**Kick-off: desk staple remover with lock**

Office and school suppliers want a small hand-held staple remover that can live in a drawer or bag without pricking anyone. It is worked by thumb and finger of one hand. We plan 500,000 a year.

**What it must do**
- Remove 24/6 and 26/6 staples from up to 20 sheets (about 2 mm). Their legs are 6 mm long and at least 11.5 mm apart inside; the wire is 0.4 to 0.7 mm thick.
- Raise the crown at least 4.5 mm in one stroke, pulling evenly on both legs.
- Work when placed up to 3 mm off the staple's crown, to either side.
- Return by itself, ready for the next staple. Working it empty takes no more than 6 N where the fingers press.
- Take 50 N of finger force at the same place without bending for good.

**Lock**
- It holds the tool closed, with its sharp parts covered.
- It stays where it is put, whichever way up the tool is held.
- Its parts can't come off in use.

**Size and surroundings**
- At most 65 mm long and 36 mm wide over everything, to fit a pencil-tray compartment.
- At most 35 g.
- Dry offices, damp hands; no rust marks on paper.

**Our shop**
We make small metal and plastic desk goods. Any mould must open in two halves, without slides. Assembly is bench work with simple fixtures, and nobody adjusts single tools.

**Design reasoning**

Positions are in millimetres from the pivot, towards the teeth.

**1. What the staple asks for**

In a 20-sheet set, 2 mm of each 6 mm leg is in the paper and 4 mm is folded behind it. Raising the crown 4 mm draws the fold into the paper; the 4.5 mm target adds a little. Whatever goes between the legs must be narrower than 11.5 mm. With 3 mm of aiming error each way and 0.7 mm wire, the open points need a gap of at least 6.7 mm.

**2. Two pairs of claws, not a blade**

A flat blade pushed under the crown is simpler. But a 15° ramp that lifts 4.5 mm must travel 17 mm, and it drags both legs one way through the paper. Two jaws that close from opposite sides balance that push. Each has two pointed teeth, so the crown is lifted near both legs.

**3. Fingers between pivot and teeth**

Long handles behind the pivot could give more leverage. But even with a 27 mm pad, a 5 mm pivot eye and a 47 mm reach, that tool is 79 mm long. A 30 mm reach would fit in 65 mm, but the levers would cross at the pivot, and folded channels would lose their webs there.

So the pads sit over the jaws, centred at 33.7. They end just behind the claws' front edges, which keeps the lever long. The points lie 47.6 mm from the pivot, so 50 N gives 50 × 33.7 / 47.6 = 35 N at the teeth. The tapered claws must make up the force by wedging.

**4. Nested channels and their claws**

- The outer jaw is 10.8 mm wide, which leaves 0.35 mm to each staple leg. Its 1 mm walls leave 8.8 mm inside for an 8.6 mm inner jaw: 0.1 mm of play a side.
- That play lets the inner points wander sideways. Its teeth therefore lean in 7°, and pass 0.8 mm inside the outer ones.
- The points are rounded to R0.05 to get under 0.4 mm wire.
- The concave inner edges cross like scissors. When shut they cross at 42.6, while the front edges stand on the paper at 47.9. The crown rises about 5 mm.
- The webs open to 26°, for 8.8 mm between the points. An angle of 20° would leave only about 4 mm.

**5. Sheet thickness**

Both jaws are 1 mm DC01 steel. The weakest section is the neck of the lock hook in the inner jaw, estimated to yield from 55 N at the pads. In 0.8 mm sheet that falls to 44 N. In 1.5 mm sheet the jaws grow from about 22 g to 33 g, and the tool to 39 g. A thin case of about 52 HRC resists wear from staple wire.

**6. Stops in the steel**

Two feet on the inner jaw land on the outer web and end the squeeze, so the points don't take it. They lean in 15° to land on the flat, clear of the bends. Two tails butt on the outer web's rear edge and set the opening.

**7. The return spring**

A compression spring between the webs would have its ends tilted 24° over the stroke. A torsion spring round the pivot needs no seats.

It has 4.3 turns of 1.1 mm wire at 5.5 mm mean diameter. Its rate, legs included, is 206,000 × 1.1⁴ / (64 × 5.5 × 4.67) = 184 N·mm per radian, or 3.2 per degree. It is wound up 32° when open and 56° when shut: 102 and 179 N·mm, or 3.0 and 5.3 N at the pads.

**8. A lock that stays on the tool**

A loop round the closed grips would be some 28 × 32 mm and in the fingers' way when unlocked. A loose cross-pin would get lost. The lock is instead a pin that slides 4 mm in a keyhole slot in one outer cheek.

- Its 3.8 mm bolt overlaps the 3.1 mm track by 0.35 mm a side. It enters through a 4 mm wide end, which the inner jaw later keeps it from reaching.
- The bolt is only 2.3 mm thick between its flats. Turned by about 30°, it could slip out where a notch widens the track. The pin's neck therefore runs on ahead of the bolt. The two corners that jam it lie 4.6 mm apart along the track and 2.9 mm across it, so at 30° they would span 4.6 × sin 30° + 2.9 × cos 30° = 4.8 mm. The keyhole is nowhere wider than 4 mm. Corners only 2 mm apart along the track would span 3.5 mm, and the notch makes room for that.
- Unlocked, the bolt stands clear in a window in the inner wall. With the jaws shut it slides over a hook.
- The hook's ledge slopes 40° and the track 30°, so the spring pushes the bolt forward, not back.
- A moulded finger clicks into a notch at each end of the travel.

**9. Grips**

Each ABS grip is a saddle on its web, with a 1.8 mm floor and wings 32 mm across. Finger force goes through the saddle floor into the steel; three pegs hold the grip on and stop it sliding along the jaw. Their uneven pitches differ between the jaws, so no grip fits backwards or on the wrong jaw.

**Making it at 500,000 a year**

- **Jaws:** one progressive die each, then case hardening, tumbling, barrel nickel plating and baking. This asks for one thickness, 0.5 mm inside bends and rounded corners. The inner jaw is folded with flat walls so that the punch can leave; its toes, feet and tails are closed in afterwards.
- **Grips:** injection moulded in two-plate tools, with 1° of draft in the seat.
- **Lock pin:** moulded in acetal, parted through the axes of bolt and finger, with a step down at the neck's front end, so it needs no slides.
- **Rivet:** cold headed from C10C steel with a hollow tail, then nickel plated.
- **Spring:** coiled from spring steel, stress relieved at 250 °C and oiled.
- **Bought in:** strip, wire and moulding granules. No finished part is bought.

**Assembly**

1. Put each grip on its plated jaw and heat-stake the pegs inside.
2. Push the lock pin through the keyhole's wide end and up the track until it clicks.
3. Lay the slack spring in the inner jaw, on a slave pin as long as that jaw is wide.
4. Press the inner jaw into the outer one in a fixture, with its window over the bolt. This winds the spring.
5. Push the rivet in, which drives out the slave pin, and roll its tail to a fixed height so that the cheeks aren't pinched.
6. Try the return, the lock and one staple. Pack it locked.

**Check against the brief**

| Target | Verdict |
|---|---|
| 500,000 a year | Processes chosen for it; output to be tested |
| 24/6 and 26/6 staples | Width met: 10.8 mm between legs 11.5 mm apart; pulling from 20 sheets to be tested |
| Crown raised 4.5 mm, evenly | Height met: about 5 mm; evenness to be tested |
| 3 mm aiming error | Gap met: 4 mm each way with 0.7 mm wire; pulling from there to be tested |
| Opens by itself | To be tested; 102 N·mm remains at full opening |
| 6 N to work empty | To be tested; 5.3 N when shut, before friction |
| 50 N squeeze | To be tested; yield estimated from 55 N |
| Sharp parts covered | To be tested; the points lie about 9 mm past each other, locked and let go |
| Lock stays put | To be tested |
| Lock can't come off | Met by the sum in section 8: the neck jams before the bolt can slip out; a hard twist is still to be tested |
| 65 × 36 mm | Met: 55.3 × 32 mm |
| 35 g | Met: about 28 g |
| No rust marks | To be tested; jaws and rivet are plated, but the spring is only oiled |
| Moulds without slides | Met: the grips draw along their pegs, the pin across its axis |
| No adjustment | Met: fixed stops and a fixed rivet height |

**Weak spots**

- The hook's neck has little in hand at 50 N. Before the dies are cut, work out its yield for the thinnest and softest strip, and widen the neck if it falls short.
- The detent is light: an estimated 1.3 N at the knob. That holds a pin of a fraction of a gram any way up, but a knock may shift it. A stiffer finger of this length would overstress the acetal. Measure the force on first samples, and knock them both locked and unlocked. If the pin shifts, it needs a longer and thicker finger.
- Changing a lock pin means drilling out the rivet.
- The spring works at 1,370 MPa when shut, and about 1,610 MPa at the inside of the coil, where the curvature adds to it. It needs high-strength wire, its grade chosen once fatigue and the set from being stored locked are worked out.

design.py (build123d, millimetres) builds the pieces and their assembly, and ends with product, the parts list, where each made piece names the folder of its shop programs. Its other words: bodies: what moves as one, the first standing still; joins: how the copies of a body hold; joints: a tree, each at 0 in the pose drawn; after: joints that move first; holds_by: the pair that keeps a setting, or hand, or load; flexible: thin and springy; stops: copies that meet at the end of a range; followers: pushed along until they touch; springs: their two ends; order: each copy with the way it comes from, and how far; show: about six seconds of the product at work; stands: false if it is held, hung or bolted down; set: formed after fitting; limbs: a latch, tab or flap that bends as part of its piece; yearly: how many are made in a year; spec: the ratings, loads, sizes and flows of such a product.

FILE: design.py
"""Claw staple remover with a sliding lock."""
from math import asin, atan2, cos, degrees, hypot, radians, tan

from build123d import *


# Jaws: origin on the pivot, x toward the teeth, web below. Outlines are lists of corners (x, z, radius).
OPENING = 26  # between the webs, at rest
STROKE = 24
SHEET = 1.0
BEND_R = 0.5
LOWER_W = 10.8
UPPER_W = 8.6
BACK = -8.5  # outer face of the web
FLOOR = BACK + SHEET
WALL_FOOT = FLOOR + BEND_R
WEB_REAR, WEB_FRONT, NOSE = -2.4, 46.2, 48.0
LOWER_WEB_REAR = -0.4  # the cheeks' slanted rear edges run on through the bends to here
STUB_W, STUB_L = 4.5, 0.5  # what the carrier leaves on the front of each web
WAIST, WAIST_X, WAIST_R = -0.2, 22, 6
CHEEK = 4.9
LOBE, LOBE_X = 5.7, 17.2
EYE_R = 4.5
CLAW_R, TIP_R = 8.5, 0.05  # the points get under a staple's 0.4 wire

# Ends of the inner jaw's walls that lean in: (from x, to x, beyond z, degrees)
TOES = (38, 50, 0.5, 7)  # the points pass 0.8 inside the outer ones; side play lets them stray 0.35
FEET = (5, 20, 5.9, 15)  # closing stop: both land on the flat of the outer web, clear of its bends
TAILS = (-7, 0, 4.8, 15)  # opening stop: both butt on the outer web's rear edge
LEANS = [TOES, FEET, TAILS]
LANDING = FLOOR - 0.07  # the feet's ends, before they lean in
TAIL_END, TAIL_W = -8.6, 2.0

# Pivot rivet, semi-tubular: its tail is rolled over to a fixed height, so the cheeks don't pinch the inner jaw
RIVET_D = 3.0
RIVET_HEAD_D, RIVET_HEAD_H, RIVET_RIM, RIVET_RIM_R = 4.8, 1.0, 0.4, 0.3
RIVET_BORE, RIVET_BORE_DEPTH = 2.1, 0.5
CLINCH_D, CLINCH_H, CLINCH_R = 4.2, 0.5, 0.4
RIVET_PLAY = 0.2  # in all four holes

# Lock, on the near side: the pin's neck runs in the cheek's keyhole, its bolt works in the inner wall's window
LOCK_AT = Vector(10, 1.2)  # unlocked
LOCK_SLOPE = 30
TRACK_R, TRACK_L = 1.55, 5.6
KEYHOLE_R, KEYHOLE_L, FLARE, FLARE_R = 2.0, 4.6, 25, 1.0  # its wide end runs on, to take the neck ahead of the bolt
LOCK_TRAVEL = 4.0  # ends in the parallel track, 1.4 short of where the bolt would pass
KNOB_D, KNOB_RIM, KNOB_DOME, KNOB_R = 6.0, 0.7, 1.6, 0.6
NECK_W, NECK_L, NECK_R, NECK_NOSE_R = 2.9, SHEET + 0.2, 0.4, 1.4  # its flats keep the pin from turning either way
NECK_FRONT, NECK_RELIEF = 4.0, 0.3  # it runs on ahead of the bolt, and is cut back there to clear the inner wall
BOLT_D, BOLT_L = 3.8, 6.7
LEAD_L, LEAD_ANGLE = 2.0, 22  # bevels that lead it into the keyhole
BOLT_REAR, BOLT_FRONT = -1.4, 0.9  # upright flats on the bolt; the neck shares the rear one

# Detent: a springy finger runs from the bolt's inner end back into the track, and drops into a notch at each end of the travel
FINGER_TIP, FINGER_TIP_D = Vector(-2.15, -1.35), 1.2  # along and across the track
FINGER_ROOT, FINGER_ROOT_D = Vector(-2.9, -0.6), 1.8  # it leans, so that its root passes the track
FINGER_GAP, YOKE_T = 0.5, 1.7  # under the knob, and the piece that ties it to the bolt
FINGER_TOP, FINGER_BASE = NECK_L / 2 - FINGER_GAP, YOKE_T - NECK_L / 2 - BOLT_L
NOTCH_FLANK, NOTCH_LIP_R = 40, 0.4

# The window is open downward, and the wall ahead of it is a hook
HOOK_X = 11.5  # its rear edge swings past the unlocked bolt
LEDGE_SLOPE, LEDGE_PLAY = 40, 0.3  # steeper than the track, so the spring draws the bolt home
POCKET_FLOOR, POCKET_TOP = -3.3, -1.5


def shut(x, z, radius, squeeze=STROKE):
    """A corner given on the lower jaw, as it lies on the upper jaw when the jaws are shut, or squeezed so far."""
    corner = Vector(x, z).rotate(Axis.Z, squeeze - OPENING)
    return corner.X, -corner.Y, radius


def track(along, across, radius):
    """A corner given along and across the track, from the unlocked pin."""
    corner = LOCK_AT + Vector(along, across).rotate(Axis.Z, -LOCK_SLOPE)
    return corner.X, corner.Y, radius


LOCKED_X, LOCKED_Z, _ = track(LOCK_TRAVEL, 0, 0)
LEDGE_Z = LOCKED_Z - (BOLT_D / 2 + LEDGE_PLAY) / cos(radians(LEDGE_SLOPE))  # under the locked bolt's middle
LEDGE_RISE = tan(radians(LEDGE_SLOPE))
WINDOW = [shut(6.2, 1.8, 1), shut(8.9, 4.0, 1.5), shut(17.1, 1.0, 1.5), shut(17.1, -2.0, 1.4)]
HOOK = [shut(LOCKED_X + BOLT_FRONT, POCKET_TOP, 0.4), shut(LOCKED_X + BOLT_FRONT, POCKET_FLOOR, 0.5),  # this face stops the bolt
        shut(LOCKED_X + (LEDGE_Z - POCKET_FLOOR) / LEDGE_RISE, POCKET_FLOOR, 1), shut(HOOK_X, LEDGE_Z + (LOCKED_X - HOOK_X) * LEDGE_RISE, 0.4),
        shut(10, -7.1, 0.8), shut(16.9, LANDING, 3), shut(18.2, LANDING, 0.8), shut(18.7, -4.1, 3)]

# Both jaws have the same claws, so that all four points lie on the paper as they meet
CLAW = [(WAIST_X, WAIST, WAIST_R), (44.2, WAIST, CLAW_R), (47.2, 6.5, TIP_R), (NOSE, -0.5, 60), (NOSE, -6.7, 0.8), (WEB_FRONT, WALL_FOOT, 0)]
LOWER_WALL = [(WEB_REAR, WALL_FOOT, 0), (-7.5, -3.3, 5.5), (-6.9, CHEEK, 3), (17.3, CHEEK, 5), *CLAW]
EYE = [(WEB_REAR, WALL_FOOT, 0), (-EYE_R, -5.8, 2), shut(LOWER_WEB_REAR - TAIL_W, TAIL_END, 1.5, squeeze=0),
       shut(LOWER_WEB_REAR, TAIL_END, 0.4, squeeze=0), shut(LOWER_WEB_REAR, -6.4, 1, squeeze=0), (-1.2, EYE_R, 1.5)]
FOOT = [(8.6, LOBE, 0.5), shut(9.3, LANDING, 0.5), shut(11.7, LANDING, 0.5), (11.6, LOBE, 0.5)]
PLAIN_WALL = [*EYE, (1.5, EYE_R, 2), *FOOT, (LOBE_X, LOBE, 1), *CLAW]
LOCK_WALL = [*EYE, (EYE_R, EYE_R, 2), *WINDOW, *HOOK, *CLAW]

FLARE_END = TRACK_L - KEYHOLE_R * tan(radians(FLARE / 2))
ROUND_END = [(FLARE_END - (KEYHOLE_R - TRACK_R) / tan(radians(FLARE)), TRACK_R, FLARE_R),
             (FLARE_END, KEYHOLE_R, KEYHOLE_R), (TRACK_L + KEYHOLE_L, KEYHOLE_R, KEYHOLE_R)]
NOTCH_R = FINGER_TIP_D / 2
NOTCH_FLOOR, NOTCH_APEX = FINGER_TIP.Y - NOTCH_R, FINGER_TIP.Y - NOTCH_R / cos(radians(NOTCH_FLANK))
NOTCH_HALF = (-NOTCH_APEX - TRACK_R) / tan(radians(NOTCH_FLANK))
NOTCH_AT = FINGER_TIP.X + LOCK_TRAVEL
TRACK_END = [(-2.0, TRACK_R, 0.5), (-3.3, NOTCH_FLOOR, NOTCH_R)]  # the neck's heel stops on it
NOTCHES = [(FINGER_TIP.X + NOTCH_R * tan(radians(NOTCH_FLANK / 2)), NOTCH_FLOOR, NOTCH_R), (FINGER_TIP.X + NOTCH_HALF, -TRACK_R, NOTCH_LIP_R),
           (NOTCH_AT - NOTCH_HALF, -TRACK_R, NOTCH_LIP_R), (NOTCH_AT, NOTCH_APEX, NOTCH_R), (NOTCH_AT + NOTCH_HALF, -TRACK_R, NOTCH_LIP_R)]
KEYHOLE = [track(*corner) for corner in TRACK_END + NOTCHES + [(along, -across, r) for along, across, r in ROUND_END] + ROUND_END[::-1]]

GRIP_X, GRIP_L, GRIP_W = 33.7, 27, 32
GRIP_WALL = 1.8
DISH_R = 48
DISH_Z = BACK - GRIP_WALL - DISH_R  # axis of the finger dish
FRONT_R, REAR_R, WING_R, CORNER_R = 34, 120, 24, 5  # outline of the wings
SKIRT_TOP, SKIRT_T, SKIRT_LEAN, SKIRT_ROOT_R = -4.5, 1.2, 8, 3
SKIRT_FRONT_R, SKIRT_REAR_R = 2.5, 4
RIM_R = 0.7
GATE_W, GATE_H, GATE_STUB = 1.8, 1.0, 0.1  # what the gate leaves on the front edge
GATE_AT = (GRIP_X + GRIP_L / 2, 0, BACK - GRIP_WALL / 2)
SEAT_PLAY, SEAT_DRAFT = 0.15, 1
PEG_D, PEG_HOLE, STAKE_D, STAKE_H = 2.0, 2.2, 3.8, 1.3  # heat-staked pegs
LOWER_PEGS = [(26, 0), (32, 0), (40, 0)]
UPPER_PEGS = [(25, 0), (34, 0), (41, 0)]  # uneven pitches: no grip fits turned round or on the other jaw

# Torsion spring on the rivet, one straight leg on each web: 3 N at the grips when open, 5.3 N when shut
WIRE_D, COIL_R, COIL_PITCH, COILS = 1.1, 2.75, 1.15, 4
LEG = 10  # it ends behind the feet
PRELOAD = 32  # degrees that it is wound up with the jaws open
LEG_SPLAY = degrees(asin((-FLOOR - WIRE_D / 2) / hypot(LEG, COIL_R)) - atan2(COIL_R, LEG))
WRAP = 360 * COILS + 180 - OPENING - 2 * LEG_SPLAY
COIL_L = COIL_PITCH * WRAP / 360

PIVOT_Z = 12.8


def rounded(corners):
    """A face from corners (x, y, radius)."""
    outline = FilletPolyline([c[:2] for c in corners], radius=[c[2] for c in corners], close=True)
    return make_face(outline).face()


def channel(width, left, right, pegs):
    """A strip folded to a U: the web with its peg holes, the wall on -y and the wall on +y with their rivet holes."""
    walls = (rounded(left), width / 2 - SHEET), (rounded(right), -width / 2)
    with BuildPart() as jaw:
        with BuildSketch(Plane.YZ.offset(WEB_REAR)):
            RectangleRounded(width, -2 * BACK, BEND_R + SHEET)
            RectangleRounded(width - 2 * SHEET, -2 * FLOOR, BEND_R, mode=Mode.SUBTRACT)
        extrude(amount=WEB_FRONT - WEB_REAR)
        split(bisect_by=Plane.XY.offset(WALL_FOOT), keep=Keep.BOTTOM)
        for wall, offset in walls:
            with BuildSketch(Plane.XZ.offset(offset)):
                add(wall)
            extrude(amount=SHEET)
        with Locations((WEB_FRONT, 0, BACK + SHEET / 2)):
            Box(2 * STUB_L, STUB_W, SHEET)
        with Locations(*pegs):
            Hole(PEG_HOLE / 2)
        with Locations(Plane.XZ):
            Hole((RIVET_D + RIVET_PLAY) / 2)
    return jaw.part


def make_lower_jaw():
    body, keyhole = channel(LOWER_W, LOWER_WALL, LOWER_WALL, LOWER_PEGS), rounded(KEYHOLE)
    flat, setback = LOWER_W / 2 - SHEET - BEND_R, LOWER_WEB_REAR - WEB_REAR
    with BuildPart() as slant:
        for angle in range(0, 91, 15):
            with BuildSketch(Location((WEB_REAR + setback * angle / 90, flat, WALL_FOOT), (-angle, 0, 0))):
                with Locations((0, BEND_R + SHEET / 2)):
                    Rectangle(setback + SHEET, SHEET + BEND_R, align=(Align.MAX, Align.CENTER))
        loft()
        mirror(about=Plane.XZ)
    with BuildPart() as jaw:
        add(body)
        add(slant.part, mode=Mode.SUBTRACT)
        with Locations((WEB_REAR, 0, FLOOR)):
            Box(2 * setback, 2 * flat, 3 * SHEET, mode=Mode.SUBTRACT)
        with BuildSketch(Plane.XZ):  # near cheek
            add(keyhole)
        extrude(amount=LOWER_W, mode=Mode.SUBTRACT)
    return jaw.part


def make_upper_jaw():
    body = channel(UPPER_W, PLAIN_WALL, LOCK_WALL, UPPER_PEGS)
    walls = (-1, rounded(PLAIN_WALL)), (1, rounded(LOCK_WALL))
    with BuildPart() as jaw:
        add(body)
        for start, end, z, angle in LEANS:
            with Locations((start, 0, z)):
                Box(end - start, LOWER_W, CLAW_R, align=(Align.MIN, Align.CENTER, Align.MIN), mode=Mode.SUBTRACT)
            for side, wall in walls:
                with BuildSketch(Location((0, side * UPPER_W / 2, z), (90 + side * angle, 0, 0))):
                    add(Pos(0, -z) * wall)
                    with Locations((start, 0)):
                        Rectangle(end - start, CLAW_R, align=Align.MIN, mode=Mode.INTERSECT)
                extrude(amount=side * SHEET)
    return jaw.part


def sharp_edges(part):
    """The edges at which two faces meet at an angle."""
    def sharp(edge):
        normals = [face.normal_at(edge @ 0.5) for face in part.faces() if edge in face.edges()]
        return normals[0].get_angle(normals[-1]) > 10
    return part.edges().filter_by(sharp)


def saddle(width):
    """A dished pad with two wings, and two skirts that straddle a jaw of this width."""
    high = SKIRT_TOP - BACK + GRIP_WALL
    foot = width + 2 * (SKIRT_T + high * tan(radians(SKIRT_LEAN)))
    with BuildPart() as grip:
        with BuildSketch(Plane.YZ.offset(GRIP_X)) as section:
            with Locations((0, DISH_Z)):
                Circle(DISH_R + GRIP_WALL)
            with Locations((0, SKIRT_TOP)):
                Trapezoid(foot, high, 90 - SKIRT_LEAN, align=(Align.CENTER, Align.MAX))
            fillet(section.vertices().filter_by_position(Axis.Y, BACK - GRIP_WALL, BACK), SKIRT_ROOT_R)
            with Locations((0, DISH_Z)):
                Circle(DISH_R, mode=Mode.SUBTRACT)
        extrude(amount=GRIP_L, both=True)
        with BuildSketch() as plan:
            with Locations((GRIP_X - GRIP_L / 2 + REAR_R, 0)):
                Circle(REAR_R)
            with Locations((GRIP_X + GRIP_L / 2 - FRONT_R, 0)):
                Circle(FRONT_R, mode=Mode.INTERSECT)
            for side in (1, -1):
                with Locations((GRIP_X, side * (GRIP_W / 2 - WING_R))):
                    Circle(WING_R, mode=Mode.INTERSECT)
            fillet(plan.vertices().filter_by(lambda v: abs(v.Y) > 1), CORNER_R)
        extrude(amount=-2 * PIVOT_Z, mode=Mode.INTERSECT)
        for end, radius in ((0, SKIRT_REAR_R), (-1, SKIRT_FRONT_R)):
            fillet(grip.edges().group_by(Axis.Z)[-1].sort_by(Axis.X)[end], radius)
        fillet(sharp_edges(grip.part), RIM_R)
        with BuildSketch(Plane(GATE_AT, x_dir=(0, 1, 0), z_dir=(1, 0, 0)).offset(GATE_STUB)):
            Ellipse(GATE_W / 2, GATE_H / 2)
        extrude(amount=-RIM_R)
        with BuildSketch(Plane.XY.offset(BACK)):
            with Locations((GRIP_X, 0)):
                Rectangle(2 * GRIP_L, width + 2 * SEAT_PLAY)
        extrude(amount=high, taper=-SEAT_DRAFT, mode=Mode.SUBTRACT)
    return grip.part


def staked_grip(width, pegs):
    with BuildPart() as peg:
        with BuildSketch(Plane.XZ):
            with Locations((0, FLOOR)):
                Ellipse(STAKE_D / 2, STAKE_H)
                Rectangle(STAKE_D / 2, STAKE_H, align=Align.MIN, mode=Mode.INTERSECT)
                Rectangle(PEG_D / 2, SHEET, align=(Align.MIN, Align.MAX))
        revolve()
    with BuildPart() as grip:
        add(saddle(width))
        with Locations(*pegs):
            add(peg.part)
    return grip.part


def make_lower_grip():
    return staked_grip(LOWER_W, LOWER_PEGS)


def make_upper_grip():
    return staked_grip(UPPER_W, UPPER_PEGS)


def make_lock_pin():
    """Along z, origin in the middle of the neck, knob on top, x toward the claws."""
    tip, root = FINGER_TIP.rotate(Axis.Z, -LOCK_SLOPE), FINGER_ROOT.rotate(Axis.Z, -LOCK_SLOPE)
    with BuildPart() as pin:
        with BuildSketch(Plane.XY.offset(-NECK_L / 2)):
            Circle(BOLT_D / 2)
            with Locations((BOLT_REAR, 0)):
                Rectangle(BOLT_FRONT - BOLT_REAR, KNOB_D, align=(Align.MIN, Align.CENTER), mode=Mode.INTERSECT)
        extrude(amount=-BOLT_L)
        with BuildSketch() as neck:
            Rectangle(2 * KNOB_D, NECK_W, rotation=-LOCK_SLOPE)
            with Locations((BOLT_REAR, 0)):
                Rectangle(NECK_FRONT - BOLT_REAR, 2 * KNOB_D, align=(Align.MIN, Align.CENTER), mode=Mode.INTERSECT)
            nose, *corners = neck.vertices().sort_by(Axis.Y)
            fillet(corners, NECK_R)
            fillet(neck.vertices().sort_by_distance(nose)[0], NECK_NOSE_R)
        extrude(amount=NECK_L / 2, both=True)
        with Locations((BOLT_FRONT, 0, -NECK_L / 2)):
            Box(KNOB_D, 2 * KNOB_D, NECK_RELIEF, align=(Align.MIN, Align.CENTER, Align.MIN), mode=Mode.SUBTRACT)
        with BuildSketch(Plane.XZ) as knob:
            with Locations((0, NECK_L / 2 + KNOB_RIM)):
                Ellipse(KNOB_D / 2, KNOB_DOME)
                Rectangle(KNOB_D / 2, KNOB_DOME, align=Align.MIN, mode=Mode.INTERSECT)
                Rectangle(KNOB_D / 2, KNOB_RIM, align=(Align.MIN, Align.MAX))
            fillet(knob.vertices().group_by(Axis.X)[-1].sort_by(Axis.Y)[0], KNOB_R)
        revolve()
        with BuildSketch(Plane.XY.offset(FINGER_BASE)):  # yoke
            SlotCenterPoint(root * 0.6, root, FINGER_ROOT_D)
        extrude(amount=-YOKE_T)
        for at, z, size in ((root, FINGER_BASE, FINGER_ROOT_D), (tip, FINGER_TOP, FINGER_TIP_D)):
            with BuildSketch(Pos(at.X, at.Y, z)):
                Circle(size / 2)
        loft()
        for side in (1, -1):
            split(bisect_by=Plane(Location((0, side * BOLT_D / 2, LEAD_L - NECK_L / 2 - BOLT_L), (side * (90 - LEAD_ANGLE), 0, 0))))
    return pin.part


def make_pivot_rivet():
    """Along z, origin under the head; drawn with its hollow tail rolled over."""
    grip = -LOWER_W
    with BuildPart() as rivet:
        with BuildSketch(Plane.XZ) as half:
            with BuildLine():
                dome = TangentArc((0, RIVET_HEAD_H), (RIVET_HEAD_D / 2, RIVET_RIM), tangent=(1, 0))
                Polyline(dome @ 1, (RIVET_HEAD_D / 2, 0), (RIVET_D / 2, 0), (RIVET_D / 2, grip), (CLINCH_D / 2, grip),
                         (CLINCH_D / 2, grip - CLINCH_H), (RIVET_BORE / 2, grip - CLINCH_H),
                         (RIVET_BORE / 2, grip + RIVET_BORE_DEPTH), (0, grip + RIVET_BORE_DEPTH), dome @ 0)
            make_face()
            fillet(half.vertices().group_by(Axis.Y)[0], CLINCH_R)
            fillet(half.vertices().group_by(Axis.X)[-1].sort_by(Axis.Y)[-1], RIVET_RIM_R)
        revolve()
    return rivet.part


def make_spring():
    """Left-hand coil about z from z = 0; the first leg comes in along -y. Its ends are alike."""
    with BuildPart() as spring:
        with BuildLine() as path:
            coil = Helix(COIL_PITCH, COIL_L, COIL_R, lefthand=True)
            leg = Line(coil @ 0 + (0, LEG, 0), coil @ 0)
            Line(coil @ 1, coil @ 1 + Vector(0, -LEG).rotate(Axis.Z, -WRAP))
        with BuildSketch(leg ^ 0):
            Circle(WIRE_D / 2)
        sweep(path=path.wire())
    return spring.part


LOWER = Pos(0, 0, PIVOT_Z)
UPPER = LOWER * Rot(0, -OPENING, 0) * Rot(180, 0, 0)
PIN = LOWER * Pos(LOCK_AT.X, (SHEET - LOWER_W) / 2, LOCK_AT.Y) * Rot(90, 0, 0)
RIVET = LOWER * Pos(0, -LOWER_W / 2, 0) * Rot(90, 0, 0)
SPRING = LOWER * Rot(0, LEG_SPLAY + 90, 0) * Rot(90, 0, 0) * Pos(0, 0, -COIL_L / 2)

if __name__ == "__main__":
    assembly = Compound(children=[
        LOWER * make_lower_jaw(),  # Lower jaw-1
        LOWER * make_lower_grip(),  # Lower grip-1
        UPPER * make_upper_jaw(),  # Upper jaw-1
        UPPER * make_upper_grip(),  # Upper grip-1
        RIVET * make_pivot_rivet(),  # Pivot rivet-1
        SPRING * make_spring(),  # Spring-1
        PIN * make_lock_pin(),  # Lock pin-1
    ])

BLUE = "#2c379b plastic"
UP = Vector(0, 0, 1).rotate(Axis.Y, -OPENING)
TO_KEYHOLE = Vector(1, 0, 0).rotate(Axis.Y, LOCK_SLOPE)
LEG_TIPS = [(SPRING * Pos(tip)).position for tip in (Vector(COIL_R, LEG), Vector(COIL_R, -LEG, COIL_L).rotate(Axis.Z, -WRAP))]
product = {
    "name": "Staple remover",
    "yearly": 500000,
    "pieces": {
        "Lower jaw": {"folder": "lower_jaw", "material": "steel DC01", "finish": "nickel"},
        "Upper jaw": {"folder": "upper_jaw", "material": "steel DC01", "finish": "nickel"},
        "Lower grip": {"folder": "lower_grip", "material": "ABS", "finish": BLUE, "set": True},
        "Upper grip": {"folder": "upper_grip", "material": "ABS", "finish": BLUE, "set": True},
        "Pivot rivet": {"folder": "pivot_rivet", "material": "cold-heading steel C10C", "finish": "nickel", "set": True},
        "Spring": {"folder": "spring", "material": "spring steel", "finish": "steel", "flexible": True},
        "Lock pin": {"folder": "lock_pin", "material": "acetal (POM)", "finish": BLUE},
    },
    "bodies": {
        "lower": ["Lower jaw-1", "Lower grip-1", "Pivot rivet-1", "Spring-1"],
        "upper": ["Upper jaw-1", "Upper grip-1"],
        "pin": ["Lock pin-1"],
    },
    "joins": [["Lower grip-1", "Lower jaw-1", "stake"], ["Upper grip-1", "Upper jaw-1", "stake"], ["Pivot rivet-1", "Lower jaw-1", "stake"]],
    "joints": [
        {"name": "squeeze", "type": "hinge", "on": "lower", "moves": "upper", "at": LOWER.position, "axis": [0, 1, 0], "range": [0, STROKE]},
        # Let go with the pin forward, the jaws open 2 degrees and the ledge clamps the bolt too
        {"name": "lock", "type": "slide", "on": "lower", "moves": "pin", "at": PIN.position, "axis": TO_KEYHOLE, "range": [0, LOCK_TRAVEL],
         "after": {"squeeze": STROKE}, "holds_by": ["finger", "Lower jaw-1"]},
    ],
    "limbs": [{"name": "finger", "of": "Lock pin-1", "box": [[-KNOB_D, -KNOB_D, FINGER_BASE], [BOLT_REAR - 0.2, KNOB_D, FINGER_TOP + 0.2]],
               "at": (PIN * Rot(0, 0, -LOCK_SLOPE) * Pos(FINGER_ROOT.X, FINGER_ROOT.Y, FINGER_BASE)).position, "axis": -TO_KEYHOLE, "range": [0, 4.2]}],
    "followers": [{"joint": "finger", "between": ["finger", "Lower jaw-1"], "toward": -1}],
    "stops": [
        {"joint": "squeeze", "at": 0, "between": ["Upper jaw-1", "Lower jaw-1"]},
        {"joint": "squeeze", "at": STROKE, "between": ["Upper jaw-1", "Lower jaw-1"]},
        {"joint": "lock", "at": 0, "between": ["Lock pin-1", "Lower jaw-1"]},
        {"joint": "lock", "at": LOCK_TRAVEL, "between": ["Lock pin-1", "Upper jaw-1"]},
    ],

    "springs": [{"copy": "Spring-1", "from": ["lower", LEG_TIPS[0]], "to": ["upper", LEG_TIPS[1]]}],

    "order": [
        {"put": ["Lower jaw-1"]},
        {"put": ["Lower grip-1"], "from": [0, 0, -1], "travel": 15},
        # In through the keyhole's wide end, and up the track until the finger clicks
        {"put": ["Lock pin-1"], "path": [TO_KEYHOLE * TRACK_L, [0, -15, 0]]},
        # The slack coil is held in the inner jaw by a slave pin, as long as that jaw is wide
        {"group": "upper", "steps": [{"put": ["Upper jaw-1"]}, {"put": ["Upper grip-1"], "from": UP, "travel": 15},
                                     {"put": ["Spring-1"], "from": -UP, "travel": 30}]},
        # The fixture presses it down, window over the bolt, which winds the spring up; the rivet pushes the slave pin out
        {"put": ["@upper"], "from": [0, 0, 1], "travel": 30},
        {"put": ["Pivot rivet-1"], "from": [0, -1, 0], "travel": 20},
    ],
    "stands": False,  # held between thumb and finger; laid down, it rocks back and rests on its wings and tail
    "spec": {"size": [55, 32, 43], "loads": [{"joint": "squeeze", "newtons": 50}]},
    "show": [
        {"move": {"squeeze": STROKE}, "seconds": 0.9},
        {"move": {"squeeze": 0}, "seconds": 0.7},
        {"move": {"squeeze": STROKE}, "seconds": 0.9},
        {"move": {"lock": LOCK_TRAVEL}, "seconds": 1.2},
        {"move": {"lock": 0}, "seconds": 1.2},
        {"move": {"squeeze": 0}, "seconds": 0.9},
    ],
}
